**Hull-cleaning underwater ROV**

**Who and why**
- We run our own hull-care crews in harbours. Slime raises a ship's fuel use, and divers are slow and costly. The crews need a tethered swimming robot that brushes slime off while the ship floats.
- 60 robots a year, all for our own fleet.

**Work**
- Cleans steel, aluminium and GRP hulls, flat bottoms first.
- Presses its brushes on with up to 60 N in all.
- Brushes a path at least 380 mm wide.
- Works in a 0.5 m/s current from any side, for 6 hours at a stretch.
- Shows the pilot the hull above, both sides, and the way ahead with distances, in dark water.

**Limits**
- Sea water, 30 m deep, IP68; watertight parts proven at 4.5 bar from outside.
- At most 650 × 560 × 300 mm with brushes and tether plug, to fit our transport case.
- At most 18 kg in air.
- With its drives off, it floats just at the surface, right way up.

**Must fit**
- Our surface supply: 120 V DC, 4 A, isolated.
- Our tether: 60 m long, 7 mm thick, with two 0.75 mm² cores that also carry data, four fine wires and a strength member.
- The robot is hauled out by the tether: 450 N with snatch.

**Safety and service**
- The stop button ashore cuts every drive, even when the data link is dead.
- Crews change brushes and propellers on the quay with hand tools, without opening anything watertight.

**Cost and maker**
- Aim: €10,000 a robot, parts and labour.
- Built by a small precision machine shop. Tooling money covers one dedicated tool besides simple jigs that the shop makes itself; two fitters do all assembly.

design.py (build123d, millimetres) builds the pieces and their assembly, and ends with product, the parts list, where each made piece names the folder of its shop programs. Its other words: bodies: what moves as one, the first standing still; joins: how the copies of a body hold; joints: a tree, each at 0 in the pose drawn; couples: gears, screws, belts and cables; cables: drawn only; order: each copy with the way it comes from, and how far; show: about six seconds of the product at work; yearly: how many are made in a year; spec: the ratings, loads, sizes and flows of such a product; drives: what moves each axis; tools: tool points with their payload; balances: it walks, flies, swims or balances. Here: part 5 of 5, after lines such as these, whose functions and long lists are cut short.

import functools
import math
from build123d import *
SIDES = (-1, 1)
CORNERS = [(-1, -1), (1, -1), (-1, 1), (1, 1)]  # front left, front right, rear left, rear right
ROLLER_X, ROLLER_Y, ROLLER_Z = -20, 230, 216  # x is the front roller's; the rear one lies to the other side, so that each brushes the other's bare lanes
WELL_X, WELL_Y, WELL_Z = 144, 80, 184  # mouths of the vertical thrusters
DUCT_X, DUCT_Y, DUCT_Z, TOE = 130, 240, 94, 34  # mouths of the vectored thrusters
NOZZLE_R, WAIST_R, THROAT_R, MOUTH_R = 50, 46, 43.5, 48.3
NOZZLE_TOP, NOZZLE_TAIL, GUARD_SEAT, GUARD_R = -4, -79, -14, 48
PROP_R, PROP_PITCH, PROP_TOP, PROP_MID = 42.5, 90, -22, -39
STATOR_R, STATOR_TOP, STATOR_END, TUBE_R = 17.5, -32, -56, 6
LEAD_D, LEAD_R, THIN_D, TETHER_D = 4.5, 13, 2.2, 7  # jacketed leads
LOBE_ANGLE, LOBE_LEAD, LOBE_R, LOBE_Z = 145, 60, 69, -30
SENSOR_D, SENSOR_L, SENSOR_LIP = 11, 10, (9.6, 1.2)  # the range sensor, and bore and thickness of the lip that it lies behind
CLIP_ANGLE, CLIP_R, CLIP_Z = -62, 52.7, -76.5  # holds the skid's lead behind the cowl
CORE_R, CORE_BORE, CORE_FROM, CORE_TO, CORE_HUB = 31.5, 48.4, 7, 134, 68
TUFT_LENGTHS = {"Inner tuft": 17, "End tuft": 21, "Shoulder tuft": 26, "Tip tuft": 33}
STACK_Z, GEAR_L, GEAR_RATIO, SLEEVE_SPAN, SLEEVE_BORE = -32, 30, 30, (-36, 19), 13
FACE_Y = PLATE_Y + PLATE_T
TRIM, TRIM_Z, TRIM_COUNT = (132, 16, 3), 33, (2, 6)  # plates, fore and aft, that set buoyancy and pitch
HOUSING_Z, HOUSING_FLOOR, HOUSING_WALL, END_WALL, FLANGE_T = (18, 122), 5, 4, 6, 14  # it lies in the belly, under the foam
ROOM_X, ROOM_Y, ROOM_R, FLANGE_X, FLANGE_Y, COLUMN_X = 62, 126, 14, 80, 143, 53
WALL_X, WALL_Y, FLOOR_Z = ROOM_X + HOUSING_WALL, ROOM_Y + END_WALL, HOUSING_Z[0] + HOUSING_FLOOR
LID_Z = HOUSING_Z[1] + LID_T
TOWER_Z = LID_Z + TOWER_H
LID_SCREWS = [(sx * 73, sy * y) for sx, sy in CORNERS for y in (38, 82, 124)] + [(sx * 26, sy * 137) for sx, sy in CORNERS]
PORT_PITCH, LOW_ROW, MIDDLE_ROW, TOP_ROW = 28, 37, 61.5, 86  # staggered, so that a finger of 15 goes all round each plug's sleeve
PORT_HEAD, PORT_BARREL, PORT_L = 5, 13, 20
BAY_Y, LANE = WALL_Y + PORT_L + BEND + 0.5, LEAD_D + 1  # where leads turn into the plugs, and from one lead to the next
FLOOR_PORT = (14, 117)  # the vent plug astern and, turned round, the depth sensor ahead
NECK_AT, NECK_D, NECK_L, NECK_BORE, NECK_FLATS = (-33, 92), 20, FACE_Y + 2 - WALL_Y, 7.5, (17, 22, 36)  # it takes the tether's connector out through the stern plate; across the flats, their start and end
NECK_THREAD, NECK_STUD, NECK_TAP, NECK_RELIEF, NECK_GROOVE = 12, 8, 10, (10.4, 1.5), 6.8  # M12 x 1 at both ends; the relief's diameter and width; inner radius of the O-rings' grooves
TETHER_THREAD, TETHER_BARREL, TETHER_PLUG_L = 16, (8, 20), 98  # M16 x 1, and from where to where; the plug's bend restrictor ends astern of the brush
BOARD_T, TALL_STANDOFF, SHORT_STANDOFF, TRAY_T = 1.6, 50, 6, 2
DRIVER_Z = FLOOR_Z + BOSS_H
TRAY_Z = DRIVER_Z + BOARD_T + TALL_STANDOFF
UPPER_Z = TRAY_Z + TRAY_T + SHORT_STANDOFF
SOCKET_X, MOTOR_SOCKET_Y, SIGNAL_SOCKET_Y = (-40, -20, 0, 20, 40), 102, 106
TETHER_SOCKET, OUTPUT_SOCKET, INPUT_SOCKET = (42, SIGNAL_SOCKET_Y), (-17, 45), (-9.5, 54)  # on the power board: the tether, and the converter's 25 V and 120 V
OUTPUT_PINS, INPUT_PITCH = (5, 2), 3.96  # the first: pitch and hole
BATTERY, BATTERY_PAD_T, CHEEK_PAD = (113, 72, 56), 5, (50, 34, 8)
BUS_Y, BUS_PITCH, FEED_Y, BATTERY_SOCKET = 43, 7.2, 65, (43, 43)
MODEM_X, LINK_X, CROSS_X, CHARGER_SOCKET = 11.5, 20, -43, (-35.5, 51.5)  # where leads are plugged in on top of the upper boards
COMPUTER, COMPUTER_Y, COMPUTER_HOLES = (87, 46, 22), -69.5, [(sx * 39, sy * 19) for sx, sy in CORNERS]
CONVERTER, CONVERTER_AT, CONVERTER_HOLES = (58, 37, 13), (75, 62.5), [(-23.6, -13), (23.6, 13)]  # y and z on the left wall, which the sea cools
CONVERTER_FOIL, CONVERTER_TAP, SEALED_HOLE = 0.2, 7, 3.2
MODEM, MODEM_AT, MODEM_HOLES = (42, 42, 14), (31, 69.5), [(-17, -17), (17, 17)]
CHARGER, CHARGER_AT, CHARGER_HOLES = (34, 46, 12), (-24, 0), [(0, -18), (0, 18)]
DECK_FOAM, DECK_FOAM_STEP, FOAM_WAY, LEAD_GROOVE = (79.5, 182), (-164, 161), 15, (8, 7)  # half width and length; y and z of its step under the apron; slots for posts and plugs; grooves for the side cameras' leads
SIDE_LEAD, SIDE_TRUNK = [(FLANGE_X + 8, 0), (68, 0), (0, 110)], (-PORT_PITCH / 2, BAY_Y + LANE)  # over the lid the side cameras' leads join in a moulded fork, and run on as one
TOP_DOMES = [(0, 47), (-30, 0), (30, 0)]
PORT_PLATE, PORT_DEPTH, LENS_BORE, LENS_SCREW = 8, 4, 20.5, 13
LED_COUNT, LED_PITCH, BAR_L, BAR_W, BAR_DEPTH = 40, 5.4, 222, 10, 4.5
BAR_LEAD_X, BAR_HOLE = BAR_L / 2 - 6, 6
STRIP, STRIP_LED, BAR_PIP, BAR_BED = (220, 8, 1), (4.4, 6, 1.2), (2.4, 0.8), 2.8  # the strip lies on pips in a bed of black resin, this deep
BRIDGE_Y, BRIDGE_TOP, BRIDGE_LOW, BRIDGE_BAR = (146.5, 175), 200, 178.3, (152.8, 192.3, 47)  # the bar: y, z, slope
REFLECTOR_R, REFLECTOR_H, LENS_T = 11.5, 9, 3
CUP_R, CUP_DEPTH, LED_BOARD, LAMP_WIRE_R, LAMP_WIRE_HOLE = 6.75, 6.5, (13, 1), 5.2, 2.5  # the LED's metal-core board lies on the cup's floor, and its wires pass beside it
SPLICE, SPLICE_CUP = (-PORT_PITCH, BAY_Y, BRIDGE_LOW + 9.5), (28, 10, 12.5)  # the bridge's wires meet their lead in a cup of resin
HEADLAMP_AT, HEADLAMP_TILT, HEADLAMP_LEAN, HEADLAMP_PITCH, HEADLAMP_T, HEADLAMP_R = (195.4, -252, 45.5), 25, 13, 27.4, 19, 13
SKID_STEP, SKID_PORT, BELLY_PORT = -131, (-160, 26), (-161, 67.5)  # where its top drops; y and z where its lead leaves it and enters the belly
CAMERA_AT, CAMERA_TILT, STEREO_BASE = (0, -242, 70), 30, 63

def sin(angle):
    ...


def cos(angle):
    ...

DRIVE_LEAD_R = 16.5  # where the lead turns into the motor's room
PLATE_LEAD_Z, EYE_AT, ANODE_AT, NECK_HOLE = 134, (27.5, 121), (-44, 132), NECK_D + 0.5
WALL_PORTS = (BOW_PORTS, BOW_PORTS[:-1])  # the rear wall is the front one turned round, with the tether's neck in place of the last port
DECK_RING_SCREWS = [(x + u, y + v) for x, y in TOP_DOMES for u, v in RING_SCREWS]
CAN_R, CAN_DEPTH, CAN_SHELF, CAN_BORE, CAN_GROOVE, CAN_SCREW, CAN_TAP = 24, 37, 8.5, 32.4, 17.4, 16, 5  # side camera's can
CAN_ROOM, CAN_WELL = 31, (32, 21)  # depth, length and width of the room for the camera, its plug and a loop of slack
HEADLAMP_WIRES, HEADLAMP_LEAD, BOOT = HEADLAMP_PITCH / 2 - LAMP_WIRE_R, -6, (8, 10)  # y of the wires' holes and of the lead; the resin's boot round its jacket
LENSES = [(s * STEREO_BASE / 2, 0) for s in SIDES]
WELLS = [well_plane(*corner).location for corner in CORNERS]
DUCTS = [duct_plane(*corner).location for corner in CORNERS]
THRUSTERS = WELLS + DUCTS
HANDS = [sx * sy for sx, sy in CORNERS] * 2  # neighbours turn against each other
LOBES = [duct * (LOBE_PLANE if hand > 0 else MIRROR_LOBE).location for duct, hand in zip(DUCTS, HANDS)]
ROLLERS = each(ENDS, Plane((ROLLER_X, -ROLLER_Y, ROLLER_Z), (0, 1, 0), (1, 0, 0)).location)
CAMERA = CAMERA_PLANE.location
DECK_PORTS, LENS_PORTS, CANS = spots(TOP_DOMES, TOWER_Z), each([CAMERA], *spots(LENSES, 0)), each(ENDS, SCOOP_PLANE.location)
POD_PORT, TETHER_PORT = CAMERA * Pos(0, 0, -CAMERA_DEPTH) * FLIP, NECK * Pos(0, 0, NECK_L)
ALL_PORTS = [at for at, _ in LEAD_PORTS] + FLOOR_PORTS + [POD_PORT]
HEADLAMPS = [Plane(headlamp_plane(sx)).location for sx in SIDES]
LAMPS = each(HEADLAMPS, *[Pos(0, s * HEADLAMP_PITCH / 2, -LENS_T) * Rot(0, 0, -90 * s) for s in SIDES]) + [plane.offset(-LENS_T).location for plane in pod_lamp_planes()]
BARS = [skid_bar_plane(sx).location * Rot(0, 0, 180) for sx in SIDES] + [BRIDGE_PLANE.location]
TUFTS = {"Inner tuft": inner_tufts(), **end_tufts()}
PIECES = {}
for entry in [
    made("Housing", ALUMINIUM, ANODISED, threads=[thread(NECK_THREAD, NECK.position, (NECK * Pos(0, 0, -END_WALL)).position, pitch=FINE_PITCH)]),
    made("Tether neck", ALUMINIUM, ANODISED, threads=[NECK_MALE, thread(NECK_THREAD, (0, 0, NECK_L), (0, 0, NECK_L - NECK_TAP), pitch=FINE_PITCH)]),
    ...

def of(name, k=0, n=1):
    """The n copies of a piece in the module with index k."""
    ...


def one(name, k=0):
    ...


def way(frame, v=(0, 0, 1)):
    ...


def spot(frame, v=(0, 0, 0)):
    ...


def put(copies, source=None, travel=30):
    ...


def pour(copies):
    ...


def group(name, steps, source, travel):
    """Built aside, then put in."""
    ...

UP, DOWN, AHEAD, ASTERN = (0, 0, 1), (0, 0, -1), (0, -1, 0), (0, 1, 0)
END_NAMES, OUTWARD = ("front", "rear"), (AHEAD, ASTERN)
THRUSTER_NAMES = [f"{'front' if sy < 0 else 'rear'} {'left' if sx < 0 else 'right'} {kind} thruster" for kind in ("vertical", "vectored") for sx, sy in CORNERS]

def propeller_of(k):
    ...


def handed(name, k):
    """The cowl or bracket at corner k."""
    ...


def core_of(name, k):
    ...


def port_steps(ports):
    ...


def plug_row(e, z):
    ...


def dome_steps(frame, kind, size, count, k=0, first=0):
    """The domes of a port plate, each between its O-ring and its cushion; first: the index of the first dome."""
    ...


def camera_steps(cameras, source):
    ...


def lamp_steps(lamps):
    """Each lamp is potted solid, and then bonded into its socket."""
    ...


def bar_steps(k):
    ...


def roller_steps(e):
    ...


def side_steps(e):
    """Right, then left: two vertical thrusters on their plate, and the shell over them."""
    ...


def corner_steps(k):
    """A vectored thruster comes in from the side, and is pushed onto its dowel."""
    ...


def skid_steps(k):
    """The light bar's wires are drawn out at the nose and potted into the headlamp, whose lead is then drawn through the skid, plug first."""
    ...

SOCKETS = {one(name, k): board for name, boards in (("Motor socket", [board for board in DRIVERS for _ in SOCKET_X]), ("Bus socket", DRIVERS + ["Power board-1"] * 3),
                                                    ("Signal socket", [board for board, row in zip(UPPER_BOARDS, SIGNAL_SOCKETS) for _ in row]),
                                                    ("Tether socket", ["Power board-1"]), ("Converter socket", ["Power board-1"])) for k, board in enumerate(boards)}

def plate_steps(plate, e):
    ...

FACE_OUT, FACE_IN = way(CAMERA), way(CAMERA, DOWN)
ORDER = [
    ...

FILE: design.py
    *group("lid", [put("Lid-1"), *dome_steps(DECK_PORTS[0], "Deck", "Small", len(TOP_DOMES)), put(of("Retainer screw", 0, len(DECK_RING_SCREWS)), UP, 10), *camera_steps(range(3), DOWN)], UP, 30),
    put(of("Lid screw", 0, len(LID_SCREWS)), UP, 20), put(of("Shell post", 0, 6) + of("Deck post", 0, 4), UP, 15), *plate_steps("End plate-1", 0),
    {"group": "rear plate", "steps": [put("Stern plate-1"), put(["Tether eye-1", "Anode-1"], ASTERN, 15), put("Eye nut-1", AHEAD, 10), put("Anode screw-1", ASTERN, 20)]}, *plate_steps("@rear plate", 1),
    put("Deck foam-1", UP, 70), put("Grille-1", UP, 25), put(of("Grille screw", 0, 3), UP, 10), *side_steps(0), *side_steps(1),  # the side cameras' lead lies on the lid before the foam
    *group("light bridge", [put("Light bridge-1"), *bar_steps(2), *lamp_steps(range(4, 8)), *[put(of("Lamp lens", k), way(LAMPS[4 + k]), 10) for k in range(4)], pour(["Bridge potting-1"])], UP, 40),
    put(of("Bridge screw", 0, 2), UP, 15),
    *[step for k in range(4) for step in corner_steps(k)], *[put(of(name, e, 4), OUTWARD[e], 25) for e in (0, 1) for name in ("Bracket washer", "Bracket screw")],
    *[step for e in (0, 1) for step in (*group(END_NAMES[e] + " roller", roller_steps(e), OUTWARD[e], 110), put(of("Upper gusset screw", e, 2) + of("Lower gusset screw", e, 2), OUTWARD[e]),
                                        put(one("Grommet", 2 * e), OUTWARD[e], 10))],
    put("Deck-1", UP, 90), put(of("Deck screw", 0, 4) + of("Ledge screw", 0, 4), UP, 20),
    *group("left skid", skid_steps(0), (-1, 0, 0), 50), *group("right skid", skid_steps(1), (1, 0, 0), 50), put(of("Skid screw", 0, 4), DOWN, 45),
    *[plug_row(e, z) for e in (0, 1) for z in (TOP_ROW, MIDDLE_ROW)],  # through the plates' notches and from below, while the bays are open
    *group("camera pod", [put("Camera housing-1"), *port_steps([len(ALL_PORTS) - 1]), put("Port nut-1", FACE_OUT, 12), put("Camera seal-1", FACE_OUT, 10),
                          *group("camera face", [put("Camera face-1"), *dome_steps(CAMERA, "Front", "Front", len(LENSES)), *camera_steps((3, 4), FACE_IN)], FACE_OUT, 20),
                          put(of("Face screw", 0, 4), FACE_IN), put("Test screw-5", FACE_IN, 10), put("Camera cover-1", FACE_IN, 70), put(of("Pod screw", 0, 2), FACE_IN, 15)], AHEAD, 110),
    put(of("Ear screw", 0, 2), AHEAD, 50), *[plug_row(e, LOW_ROW) for e in (0, 1)], put("Tether plug-1", ASTERN, 15),
    *[put(weight, OUTWARD[k >= TRIM_COUNT[0]], 10) for k, weight in enumerate(of("Trim weight", 0, sum(TRIM_COUNT)))],  # as many as leave it level and just afloat
    put(of("Bow trim screw", 0, 2), AHEAD, 15), put(of("Trim screw", 0, 2), ASTERN), put("Belly-1", DOWN, 90), put(of("Belly screw", 0, 4), DOWN, 20)]

# Bushes and shaft seals are sold oversize and grip in their H7 seats; they are drawn as fitted
BODIES, JOINTS, DRIVES, COUPLES, JOINS = {"frame": ["Housing-1"]}, [], [], [], []
for k, name in enumerate(THRUSTER_NAMES):
    BODIES[name] = [one("Thruster bell", k), propeller_of(k), *of("Propeller screw", k, 2), one("Shaft collar", k), one("Collar screw", k)]
    JOINTS.append({"name": name, "type": "hinge", "on": "frame", "moves": name, "at": spot(THRUSTERS[k], (0, 0, PROP_MID)), "axis": way(THRUSTERS[k])})
    DRIVES.append({"joint": name, "by": [one("Thruster stator", k), one("Thruster bell", k)], "rated": 0.5, "peak": 0.7, "speed": 21000})
    JOINS += [[one("Guard float", k), one("Mouth guard", k), "glue"], [one("Thruster stator", k), one("Motor base", k), "glue"]]
    JOINS += [[bush, one("Motor base", k), "press"] for bush in of("Thruster bush", k, 2)] + [[insert, one("Nozzle", k), "press"] for insert in of("Pad insert", k, 4)]
for e, end in enumerate(END_NAMES):
    roller, rotor = end + " roller", end + " roller rotor"
    BODIES[roller] = [copy for name, n in (("Roller shaft", 1), ("Drive key", 1), ("Gearbox output", 1), ("Brush key", 4), ("Shaft bearing inner", 2), ("Circlip", 2), ("Inner core", 2), ("Brush float", 2), ("Journal", 2),
                                           ("Hub shim", 2), ("End float", 2), ("End core", 2), ("End washer", 2), ("End screw", 2), *[(name, 2 * len(places)) for name, places in TUFTS.items()]) for copy in of(name, e, n)]
    BODIES[rotor] = [one("Rotor sleeve", e), one("Roller rotor", e), one("Gearbox input", e), *of("Rotor bearing inner", e, 2)]
    JOINTS += [{"name": name, "type": "hinge", "on": "frame", "moves": name, "at": spot(ROLLERS[e]), "axis": way(ROLLERS[e])} for name in (roller, rotor)]
    COUPLES.append({"follows": rotor, "drive": roller, "ratio": GEAR_RATIO, "between": [one("Gearbox input", e), one("Gearbox output", e)], "unit": True})
    DRIVES.append({"joint": roller, "by": [one("Roller stator", e), one("Roller rotor", e)], "rated": 2, "peak": 3, "speed": 1200})  # at 5 A and 7.3 A, through 30:1 at 75 %, less 0.25 N m for the seals
    JOINS += [[one(a, e), one(b, e), "glue"] for a, b in (("Roller stator", "Drive tube"), ("Gearbox case", "Drive tube"), ("Roller rotor", "Rotor sleeve"), ("Gearbox input", "Rotor sleeve"),
                                                         ("Drive potting", "Drive tube"), ("Headlamp cover", "Headlamp"), ("Headlamp potting", "Headlamp"))]
    JOINS += [[foam, one("Side shell", e), "glue"] for foam in of("Corner foam", e, 2)] + [[one("Cheek pad", e), "Battery-1", "glue"], *[[one(name, e), "Housing-1", "glue"] for name in ("Board pad", "Belly foam")]]
    JOINS += [[one("Bumper", e), one("Side shell", e), "glue"], [one("Side foam", e), one("Shell floor", e), "glue"]]
for k in range(4):
    skid = ("Left skid-1", "Right skid-1")
    JOINS += [[one(a, k), one(b, i), "press"] for a, b, i in (("Rotor bearing inner", "Rotor sleeve", k // 2), ("Rotor bearing outer", "Drive tube", k // 2), ("Shaft bearing inner", "Roller shaft", k // 2),
                                                              ("Post pin", "Centre post", k // 2), ("Brace pin", "Housing", 0), ("End float", "End core", k), ("Support bush", "Roller support", k), ("Ledge insert", "Side shell", 1 - k % 2))]
    JOINS += [[seal, one("Drive cap", k), "press"] for seal in of("Shaft seal", k, 2)]
    JOINS += [[one("Brush float", k), one("Inner core", k), "press"], [one("Range sensor", k), handed("cowl", k), "glue"], [one("Skid insert", k), handed("cowl", k), "press"], [one("Skid foot", k), skid[k % 2], "glue"], [one("Headlamp insert", k), skid[k // 2], "press"]]
    JOINS += [[copy, core_of(name, k), "press"] for name, places in TUFTS.items() for copy in of(name, k, len(places))] + [[insert, handed("cowl", k), "press"] for insert in of("Saddle insert", k, 4)]
for k, holder in enumerate(("Left skid-1", "Right skid-1", "Light bridge-1")):
    JOINS += [[one(name, k), other, "glue"] for name in ("Strip potting", "Bar potting") for other in (holder, one("LED strip", k))]
for k in range(len(LAMPS)):
    holder, glass = (one("Headlamp", k // 2), one("Headlamp cover", k // 2)) if k < 4 else ("Light bridge-1", one("Lamp lens", k - 4))
    JOINS += [[part, one("Reflector", k), "glue"] for part in (holder, one("Lamp LED", k), one("Lamp potting", k))] + [[glass, one(name, k), "glue"] for name in ("Reflector", "Lamp potting")]
JOINS += [["Bridge potting-1", "Light bridge-1", "glue"], ["Converter foil-1", "Tether converter-1", "glue"]]
JOINS += [[pad, "Tray-1", "glue"] for pad in ["Battery pad-1", *of("Gap pad", 0, 4)]] + [[socket, board, "solder"] for socket, board in SOCKETS.items()]


def lead(d, *corners, finish="black rubber"):
    """A cable along straight runs, bent between them at three diameters."""
    corners = [Vector(corner) for corner in corners]
    runs = [(b - a).normalized() for a, b in zip(corners, corners[1:])]
    stations = [(corners[0], runs[0])]
    for corner, before, after in zip(corners[1:], runs, runs[1:]):
        back = 3.05 * d * math.tan(math.radians(before.get_angle(after)) / 2)
        stations += [(corner - before * back, before), (corner + after * back, after)]
    stations.append((corners[-1], runs[-1]))
    return {"d": d, "finish": finish, "through": [["frame", [round(c, 2) for c in at], [round(c, 4) for c in along]] for at, along in stations]}


def pair(apart, *corners):
    """A black and a red wire side by side."""
    return [lead(1, *[Vector(corner) + Vector(apart).normalized() * (0.55 * s) for corner in corners], finish=finish) for s, finish in zip(SIDES, ("black rubber", "red rubber"))]


def to_plug(x, z, sy, lane=0):
    """From a lane of the bay into a plug."""
    return [(x, sy * (BAY_Y + lane * LANE), z), (x, sy * (WALL_Y + PORT_L), z)]


def to_top(x, sy, loop=15, socket=0, to=BUS_Y):
    """Up through the tray, round an upper board's inner edge and down into its socket."""
    slant, top, back = TRAY_Z - 5, TOP_Z + 1 + loop, to - loop
    return [(x, sy * y, z) for y, z in ((BUS_Y, slant), (back, slant + BUS_Y - back), (back, top), (to, top), (to, TOP_Z + socket))]


def pigtail(d, sy, *corners):
    """Given as at the rear; at the front it is turned round."""
    return lead(d, *[(sy * x, sy * y, z) for x, y, z in corners])


def to_signal_socket(riser, x):
    """Up behind an upper board's outer edge, and down into a socket."""
    return [(*riser, TOP_Z + 20), (x, SIGNAL_SOCKET_Y, TOP_Z + 20), (x, SIGNAL_SOCKET_Y, TOP_Z + 7)]


def thruster_start(frame):
    return [spot(frame, (LEAD_R, 0, STATOR_END)), spot(frame, (LEAD_R, 0, LEAD_Z))]


def rim(frame, hand, angle, r, z):
    return spot(frame, (r * cos(angle), hand * r * sin(angle), z))


# Converter: behind the modem's tap, a choke of 10 uH in each line and 470 nF keep the brick off the carrier (250 ohm at 2 MHz) -> two wires of 0.75 mm2. Its 44 W of heat go through the left wall, 13 K over the sea.
# Battery rail: 25 V, 16 A from the converter on two wires of 2.5 mm2, through a 20 A fuse; the pack adds the peaks through its ideal diode, which lets no charge in. The drives coast to a stop.
# Charge: logic rail -> charger, 2.5 A -> the pack's charge port; it ends by itself, and the pack's thermistor or the controller (on damp) switches it off.
# Drive bus: the battery rail behind the power board's stop switch; 4 mm2 and two 25 A fuses side by side for each driver board, whose five motors take 47 A at their ratings.
# The controllers keep the sum of both boards under 60 A; grooming takes 13 A.
# Logic rail: the battery rail behind a 10 A fuse and a transistor, which the main switch ashore holds on by a loop in the tether -> modem, lamps, control board, vision computer.
# 5 V, 3 A: a converter on the power board and one on the control board (3.3 V there) -> cameras, range sensors, depth sensor.
# Every feed to a lamp, camera or range sensor outside the housing has a self-resetting fuse of its own.
# Motors, lamps and signals have different keys; within each kind feed and ground lie on the same poles, so two plugs that are swapped do no harm.
# Front driver board: four thrusters, 14.7 A peak each, sensorless, and the front roller, 7.3 A peak with Hall sensors; rear driver board: the same astern.
# Control board: CAN and enable to both driver boards; depth sensor, stereo cameras and their trigger, front range sensors, skid lamps; vision computer, which takes the deck cameras.
# Power board: side cameras, rear range sensors, light bridge.
# USB runs as pairs of 90 ohm: coupled tracks on the boards, twisted wires in the leads.
# Stop: 40 mA, in a loop of their own through the button ashore, hold a relay that holds the stop switch on. The button opens the loop and earths the coil, so that damp cannot hold the relay.
# The controller reads the relay's second contact and takes the enable away; it also opens the stop switch on damp or a lost link. No axis has a brake.
# A roller's five Hall wires run with its three phases, and leads are drawn without their slack
LEAD_Z, TOP_Z, WIRE_Z = NOZZLE_TAIL - 4, UPPER_Z + BOARD_T, TRAY_Z + TRAY_T + SHORT_STANDOFF / 2
UNIT_Z, CHARGER_TOP = TRAY_Z - 12.5, TRAY_Z + TRAY_T + CHARGER[2]

SIDE_LANE, RANGE_LANE, DROP_X, SIDE_LEAD_Z = FLANGE_X - 1, WALL_Y + PORT_L + 7, 50, LID_Z + LEAD_GROOVE[1] / 2
WELL_PORT, DUCT_PORT, MOTOR_TOP, PIGTAIL_D, RISER = PORT_PITCH / 2, 3 * PORT_PITCH / 2, DRIVER_Z + BOARD_T + 5, 2.4, (7, 117)
CONVERTER_FACE = CONVERTER_FOIL + CONVERTER[2] - ROOM_X
CABLES = []
for k, (sx, sy) in enumerate(CORNERS):
    well, duct, hand, near, far = WELLS[k], DUCTS[k], HANDS[k], BAY_Y + LANE, BAY_Y + 2 * LANE
    CABLES += [lead(LEAD_D, *thruster_start(well), *[(sx * x, sy * y, WELL_Z + LEAD_Z) for x, y in ((SIDE_LANE, WELL_Y), (SIDE_LANE, far), (DROP_X, far))],
                    (sx * DROP_X, sy * far, MIDDLE_ROW), *to_plug(sx * WELL_PORT, MIDDLE_ROW, sy, 2)),
               lead(LEAD_D, *thruster_start(duct), spot(duct, (75, 0, LEAD_Z)), *[(sx * x, sy * y, DUCT_Z) for x, y in ((83, 129), (83, near), (DROP_X, near))],
                    *to_plug(sx * DUCT_PORT, MIDDLE_ROW, sy, 1)),
               lead(THIN_D, spot(LOBES[k], (0, 0, -SENSOR_LIP[1] - SENSOR_L)), spot(LOBES[k], (0, 0, -23)), *[rim(duct, hand, angle, NOZZLE_R - 1.2, -42) for angle in (136, 118, 100, 82, LOBE_LEAD)],
                    *[rim(duct, hand, LOBE_LEAD, NOZZLE_R + 1.5, z) for z in (-58, LEAD_Z - 2)],
                    *[(sx * x, sy * RANGE_LANE, z) for x, z in ((100, LID_Z - 4), (DROP_X + 1, LID_Z - 4), (DROP_X + 1, LOW_ROW), (PORT_PITCH, LOW_ROW))], to_plug(sx * PORT_PITCH, LOW_ROW, sy)[1]),
               lead(1.2, *[(sx * x, sy * y, z) for x, y, z in ((PORT_PITCH, ROOM_Y, LOW_ROW), (PORT_PITCH, ROOM_Y - 4, LOW_ROW), (PORT_PITCH, ROOM_Y - 4, 70), (2, ROOM_Y - 4, TOP_Z + 5), (2, SIGNAL_SOCKET_Y + 4, TOP_Z + 5))]),
               *[lead(LEAD_D, *[(sx * x, sy * y, z) for x, y, z in ((port, ROOM_Y, MIDDLE_ROW), (port, ROOM_Y - 4, MIDDLE_ROW), (socket, MOTOR_SOCKET_Y, MIDDLE_ROW), (socket, MOTOR_SOCKET_Y, MOTOR_TOP))])
                 for port, socket in zip((WELL_PORT, DUCT_PORT), SOCKET_X[3:])]]
for sy, ports in zip(SIDES, WALL_PORTS):  # the pigtails of roller, cameras and lamps
    CABLES += [pigtail(LEAD_D, sy, (0, ROOM_Y, TOP_ROW), (0, ROOM_Y - 16, TOP_ROW), (0, MOTOR_SOCKET_Y, MOTOR_TOP + 12), (0, MOTOR_SOCKET_Y, MOTOR_TOP)),
               pigtail(PIGTAIL_D, sy, (0, ROOM_Y, LOW_ROW), (0, RISER[1], LOW_ROW), (-RISER[0], RISER[1], MIDDLE_ROW - 6), *to_signal_socket((-RISER[0], RISER[1]), SOCKET_X[1])),
               *[pigtail(PIGTAIL_D, sy, (-x, ROOM_Y, z), (-x, RISER[1], z), *to_signal_socket((-x, RISER[1]), math.copysign(SOCKET_X[4], -x))) for x, z, kind in ports if kind == "lamp"]]
for e, s in enumerate(SIDES):
    lamp, bar, can = HEADLAMPS[e], BARS[e], CANS[1 - e]
    clip = [spot(DUCTS[e] * Rot(0, 0, HANDS[e] * CLIP_ANGLE), (CLIP_R, HANDS[e] * y, CLIP_Z)) for y in (-11, 10)] + [rim(DUCTS[e], HANDS[e], -29, CLIP_R + 2.3, CLIP_Z)]
    CABLES += [*[lead(1.2, *[spot(ROLLERS[e], (x, -r, z)) for r, z in ((DRIVE_LEAD_R, STACK_Z + 12.8), (DRIVE_LEAD_R, 0), (DRIVE_LEAD_R + 4, 0))]) for x in (-1.25, 0, 1.25)],
               lead(LEAD_D, spot(ROLLERS[e], (0, -DRIVE_LEAD_R - 4, 0)), (-s * ROLLER_X, s * ROLLER_Y, PLATE_LEAD_Z), (0, s * (FACE_Y + 11), PLATE_LEAD_Z),
                    (0, s * BAY_Y, PLATE_LEAD_Z), *to_plug(0, TOP_ROW, s)),
               lead(LEAD_D, spot(lamp, (0, HEADLAMP_LEAD, 2.5 - HEADLAMP_T)), spot(lamp, (0, HEADLAMP_LEAD, -HEADLAMP_T - 16)), (s * 204, *SKID_PORT), (s * 179, *SKID_PORT), *clip,
                    (s * 95, *BELLY_PORT), (s * 69, *BELLY_PORT), (s * 53, -BAY_Y, 73), *to_plug(s * PORT_PITCH, TOP_ROW, -1)),
               *pair(way(bar, (0, 1, 0)), spot(bar, (BAR_LEAD_X, 0, BAR_PIP[1] - BAR_DEPTH)), spot(bar, (BAR_LEAD_X, 0, -BAR_DEPTH - 14)), (s * 208, SKID_PORT[0] - 20, SKID_PORT[1] + 3),
                     spot(lamp, (0, HEADLAMP_LEAD, -HEADLAMP_T - 16)), spot(lamp, (0, HEADLAMP_LEAD, 2.5 - HEADLAMP_T))),
               *[wire for t in SIDES for wire in pair(way(lamp, (1, 0, 0)), *[spot(lamp, (0, y, z)) for y, z in ((HEADLAMP_LEAD + 1, 2.5 - HEADLAMP_T), (t * HEADLAMP_WIRES, 2.5 - HEADLAMP_T), (t * HEADLAMP_WIRES, LED_BOARD[1] - LENS_T - CUP_DEPTH))])],
               lead(LEAD_D, *[spot(can, (0, 0, -CAN_DEPTH - PORT_L - out)) for out in (0, 11.5)], *[(s * x, y, SIDE_LEAD_Z) for x, y in SIDE_LEAD]),
               lead(1.5, *[spot(can, (x, y, z - CAN_ROOM)) for x, y, z in ((0, 0, 0), (0, 0, 4.7), (3, 14, 4.7), (-8, 11, 5.5), (-8, -11, 8), (3, -14, 9.7), (0, 0, 9.7))], spot(can, (0, 0, -CAN_SHELF - 8))),
               lead(1.5, spot(CAMERA, (s * (STEREO_BASE / 2 - 10), -4, -15)), spot(CAMERA, (s * 0.8, 0, -14)), spot(CAMERA, (s * 0.8, 0, -21))),
               lead(2, (s * LINK_X, s * BUS_Y, DRIVER_Z + BOARD_T), *to_top(s * LINK_X, s)),  # CAN and enable of each driver board
               *[lead(*run, finish=("black rubber", "red rubber")[e]) for x in [s * BUS_PITCH / 2] for run in (
                   [3.5, (x, BUS_Y, DRIVER_Z + BOARD_T + 8), *to_top(x, 1, 22, 8)],
                   [3.5, *[(-x, y, z) for y, z in ((-BUS_Y, DRIVER_Z + BOARD_T + 8), (-BUS_Y, TRAY_Z - 5), (0, TOP_Z + 28), (FEED_Y, TOP_Z + 28), (FEED_Y, TOP_Z + 8))]],
                   [LEAD_D, (32 + x, -12, FLOOR_Z + BATTERY[2]), (32 + x, -12, TOP_Z + 4), (BATTERY_SOCKET[0] + x, 24, TOP_Z + 4), (BATTERY_SOCKET[0] + x, BATTERY_SOCKET[1] - 4, TOP_Z + 4)])]]
    CABLES += [wire for pod in LAMPS[4 + 2 * e:6 + 2 * e] for wire in pair(ASTERN, *[spot(pod, (LAMP_WIRE_R, 0, z)) for z in (LED_BOARD[1] - CUP_DEPTH, -19)], (s * 120, 163, BRIDGE_LOW + 9), SPLICE)]
CABLES += [lead(LEAD_D, spot(CAMERA, (0, 0, -21)), spot(CAMERA, (0, 0, (LOW_ROW - CAMERA_AT[2]) / sin(CAMERA_TILT))), to_plug(0, LOW_ROW, -1)[1]),
           lead(LEAD_D, (*SIDE_LEAD[-1], SIDE_LEAD_Z), (*SIDE_TRUNK, SIDE_LEAD_Z), (*SIDE_TRUNK, TOP_ROW + 10), (0, SIDE_TRUNK[1], MIDDLE_ROW + 6), *to_plug(0, LOW_ROW, 1, 1)),
           lead(LEAD_D, SPLICE, *to_plug(SPLICE[0], TOP_ROW, 1)),
           *pair(ASTERN, spot(BARS[2], (BAR_LEAD_X, 0, BAR_PIP[1] - BAR_DEPTH)), spot(BARS[2], (BAR_LEAD_X, 0, -BAR_DEPTH - 9)), (60, BAY_Y - 2.5, BRIDGE_LOW + 6.5), SPLICE),
           pigtail(1.5, -1, (*FLOOR_PORT, HOUSING_Z[0] + END_WALL), (*FLOOR_PORT, LOW_ROW), (*RISER, MIDDLE_ROW - 6), *to_signal_socket(RISER, SOCKET_X[3])),  # the depth sensor's
           lead(TETHER_D, *[spot(TETHER_PORT, (0, down, TETHER_PLUG_L + out)) for out, down in ((150, NECK_AT[1] - TETHER_D / 2), (90, NECK_AT[1] - TETHER_D / 2), (15, 0), (0, 0))], finish="yellow rubber"),  # the tether
           lead(1.5, (-EYE_AT[0] - 3, FACE_Y + 26, EYE_AT[1]), (8 - EYE_AT[0], FACE_Y + 27, EYE_AT[1]), spot(TETHER_PORT, (-4, 35, TETHER_PLUG_L + 45)), finish="white"),  # its strength member, tied to the eye
           *[lead(2, spot(TETHER_PORT, (x, 0, -NECK_STUD)), *[(x + u, y, z) for u, y, z in ((-NECK_AT[0], RISER[1] + 2, NECK_AT[1]), (-NECK_AT[0], RISER[1] + 2, TOP_Z + 20), (*TETHER_SOCKET, TOP_Z + 20), (*TETHER_SOCKET, TOP_Z + 9))], finish=finish)
             for x, finish in ((-2.3, "red rubber"), (0, "black rubber"), (2.3, "grey rubber"))],  # its two cores, and the four fine wires of its loops
           *[lead(1.6, (x, y, UNIT_Z), (x, sy * (BUS_Y - 3), UNIT_Z), (x, sy * (BUS_Y - 3), TRAY_Z - 2), *to_top(x, sy)[1:]) for x, y, sy in (
               (MODEM_X, MODEM_AT[1] - MODEM[1] / 2, 1), (-MODEM_X, COMPUTER_Y + COMPUTER[1] / 2, -1))],
           lead(2, *[(CHARGER_SOCKET[0], y, z) for y, z in ((15, CHARGER_TOP), (15, TOP_Z + 16), (CHARGER_SOCKET[1], TOP_Z + 16), (CHARGER_SOCKET[1], TOP_Z))]),  # the charger's supply and enable
           lead(2, (-12, 0, CHARGER_TOP), (-12, 0, CHARGER_TOP + 7), (8, 0, CHARGER_TOP + 7), (8, 0, FLOOR_Z + BATTERY[2])),  # charge and thermistor
           lead(2, (CROSS_X, BUS_Y, TOP_Z), (CROSS_X, BUS_Y, TOP_Z + 14), (CROSS_X, -BUS_Y, TOP_Z + 14), (CROSS_X, -BUS_Y, TOP_Z))]  # power board to control board
for s, finish in zip(SIDES, ("red rubber", "black rubber")):  # the converter's output and input, a wire for each pole
    low, high, z = OUTPUT_SOCKET[0] + s * OUTPUT_PINS[0] / 2, INPUT_SOCKET[0] + s * INPUT_PITCH / 2, CONVERTER_AT[1] - 3 * s
    CABLES += [lead(3.2, *[(x, CONVERTER_AT[0] - 24, z) for x in (CONVERTER_FACE, low)], *to_top(low, 1, 20, 8, OUTPUT_SOCKET[1]), finish=finish),
               lead(2, *[(x, CONVERTER_AT[0] + 17, z) for x in (CONVERTER_FACE, high)], (high, BUS_Y, z), *to_top(high, 1, 23, 0, INPUT_SOCKET[1]), finish=finish)]
for x, start in ((23, [(23, MODEM_AT[1] - MODEM[1] / 2, TRAY_Z - 8), (23, BUS_Y, TRAY_Z - 8), (23, BUS_Y, WIRE_Z)]),  # Ethernet, then the three deck cameras, to the vision computer
                 *[(x, [(u, v, TOWER_Z - PORT_PLATE - 10), (u, v, TOWER_Z - 28), (x, -10, LID_Z), (x, -24, WIRE_Z)]) for x, (u, v) in zip((15, 11, 19), TOP_DOMES)]):
    CABLES.append(lead(1.5, *start, (x, 2 - BUS_Y, WIRE_Z), (x, 2 - BUS_Y, TRAY_Z - 8), (x, COMPUTER_Y + COMPUTER[1] / 2, TRAY_Z - 8)))


def spin(names, turns):
    return {name: 360 * turns * HANDS[THRUSTER_NAMES.index(name)] for name in names}


product = {
    "name": "Hull-grooming underwater robot",
    "yearly": 60,
    "pieces": PIECES,
    "bodies": BODIES,
    "joins": JOINS,
    "joints": JOINTS,
    "couples": COUPLES,
    "drives": DRIVES,
    "tools": [{"on": one("Inner core", 2 * e), "at": spot(ROLLERS[e], (0, CORE_R + TUFT_LENGTHS["Inner tuft"], CORE_TO / 2)), "payload_kg": 3} for e in (0, 1)],  # 60 N of brush force in all
    "balances": True,  # it swims; its centre of buoyancy lies 4 above its mass, so it rights itself with the drives off
    "cables": CABLES,
    "order": ORDER,
    "show": [{"light": True, "move": spin(THRUSTER_NAMES[:4], 3), "seconds": 1.5, "steady": True},
             {"move": {**spin(THRUSTER_NAMES[:4], 6), "front roller": 540, "rear roller": -540}, "seconds": 1.5, "steady": True},
             {"move": {**spin(THRUSTER_NAMES[:4], 12), **spin(THRUSTER_NAMES[4:], 6), "front roller": 1620, "rear roller": -1620}, "seconds": 3, "steady": True}],
    "spec": {"grams": 15000, "volts": 120, "watts": 480, "ip": 68,
             "loads": [{"on": "Tether eye-1", "newtons": 450, "way": [0, 1, 0]},  # it is lifted by its tether
                       {"in": "Housing-1", "bar": 4.5}]},  # 1.5 times its working depth of 30 m; the sea presses from outside
}
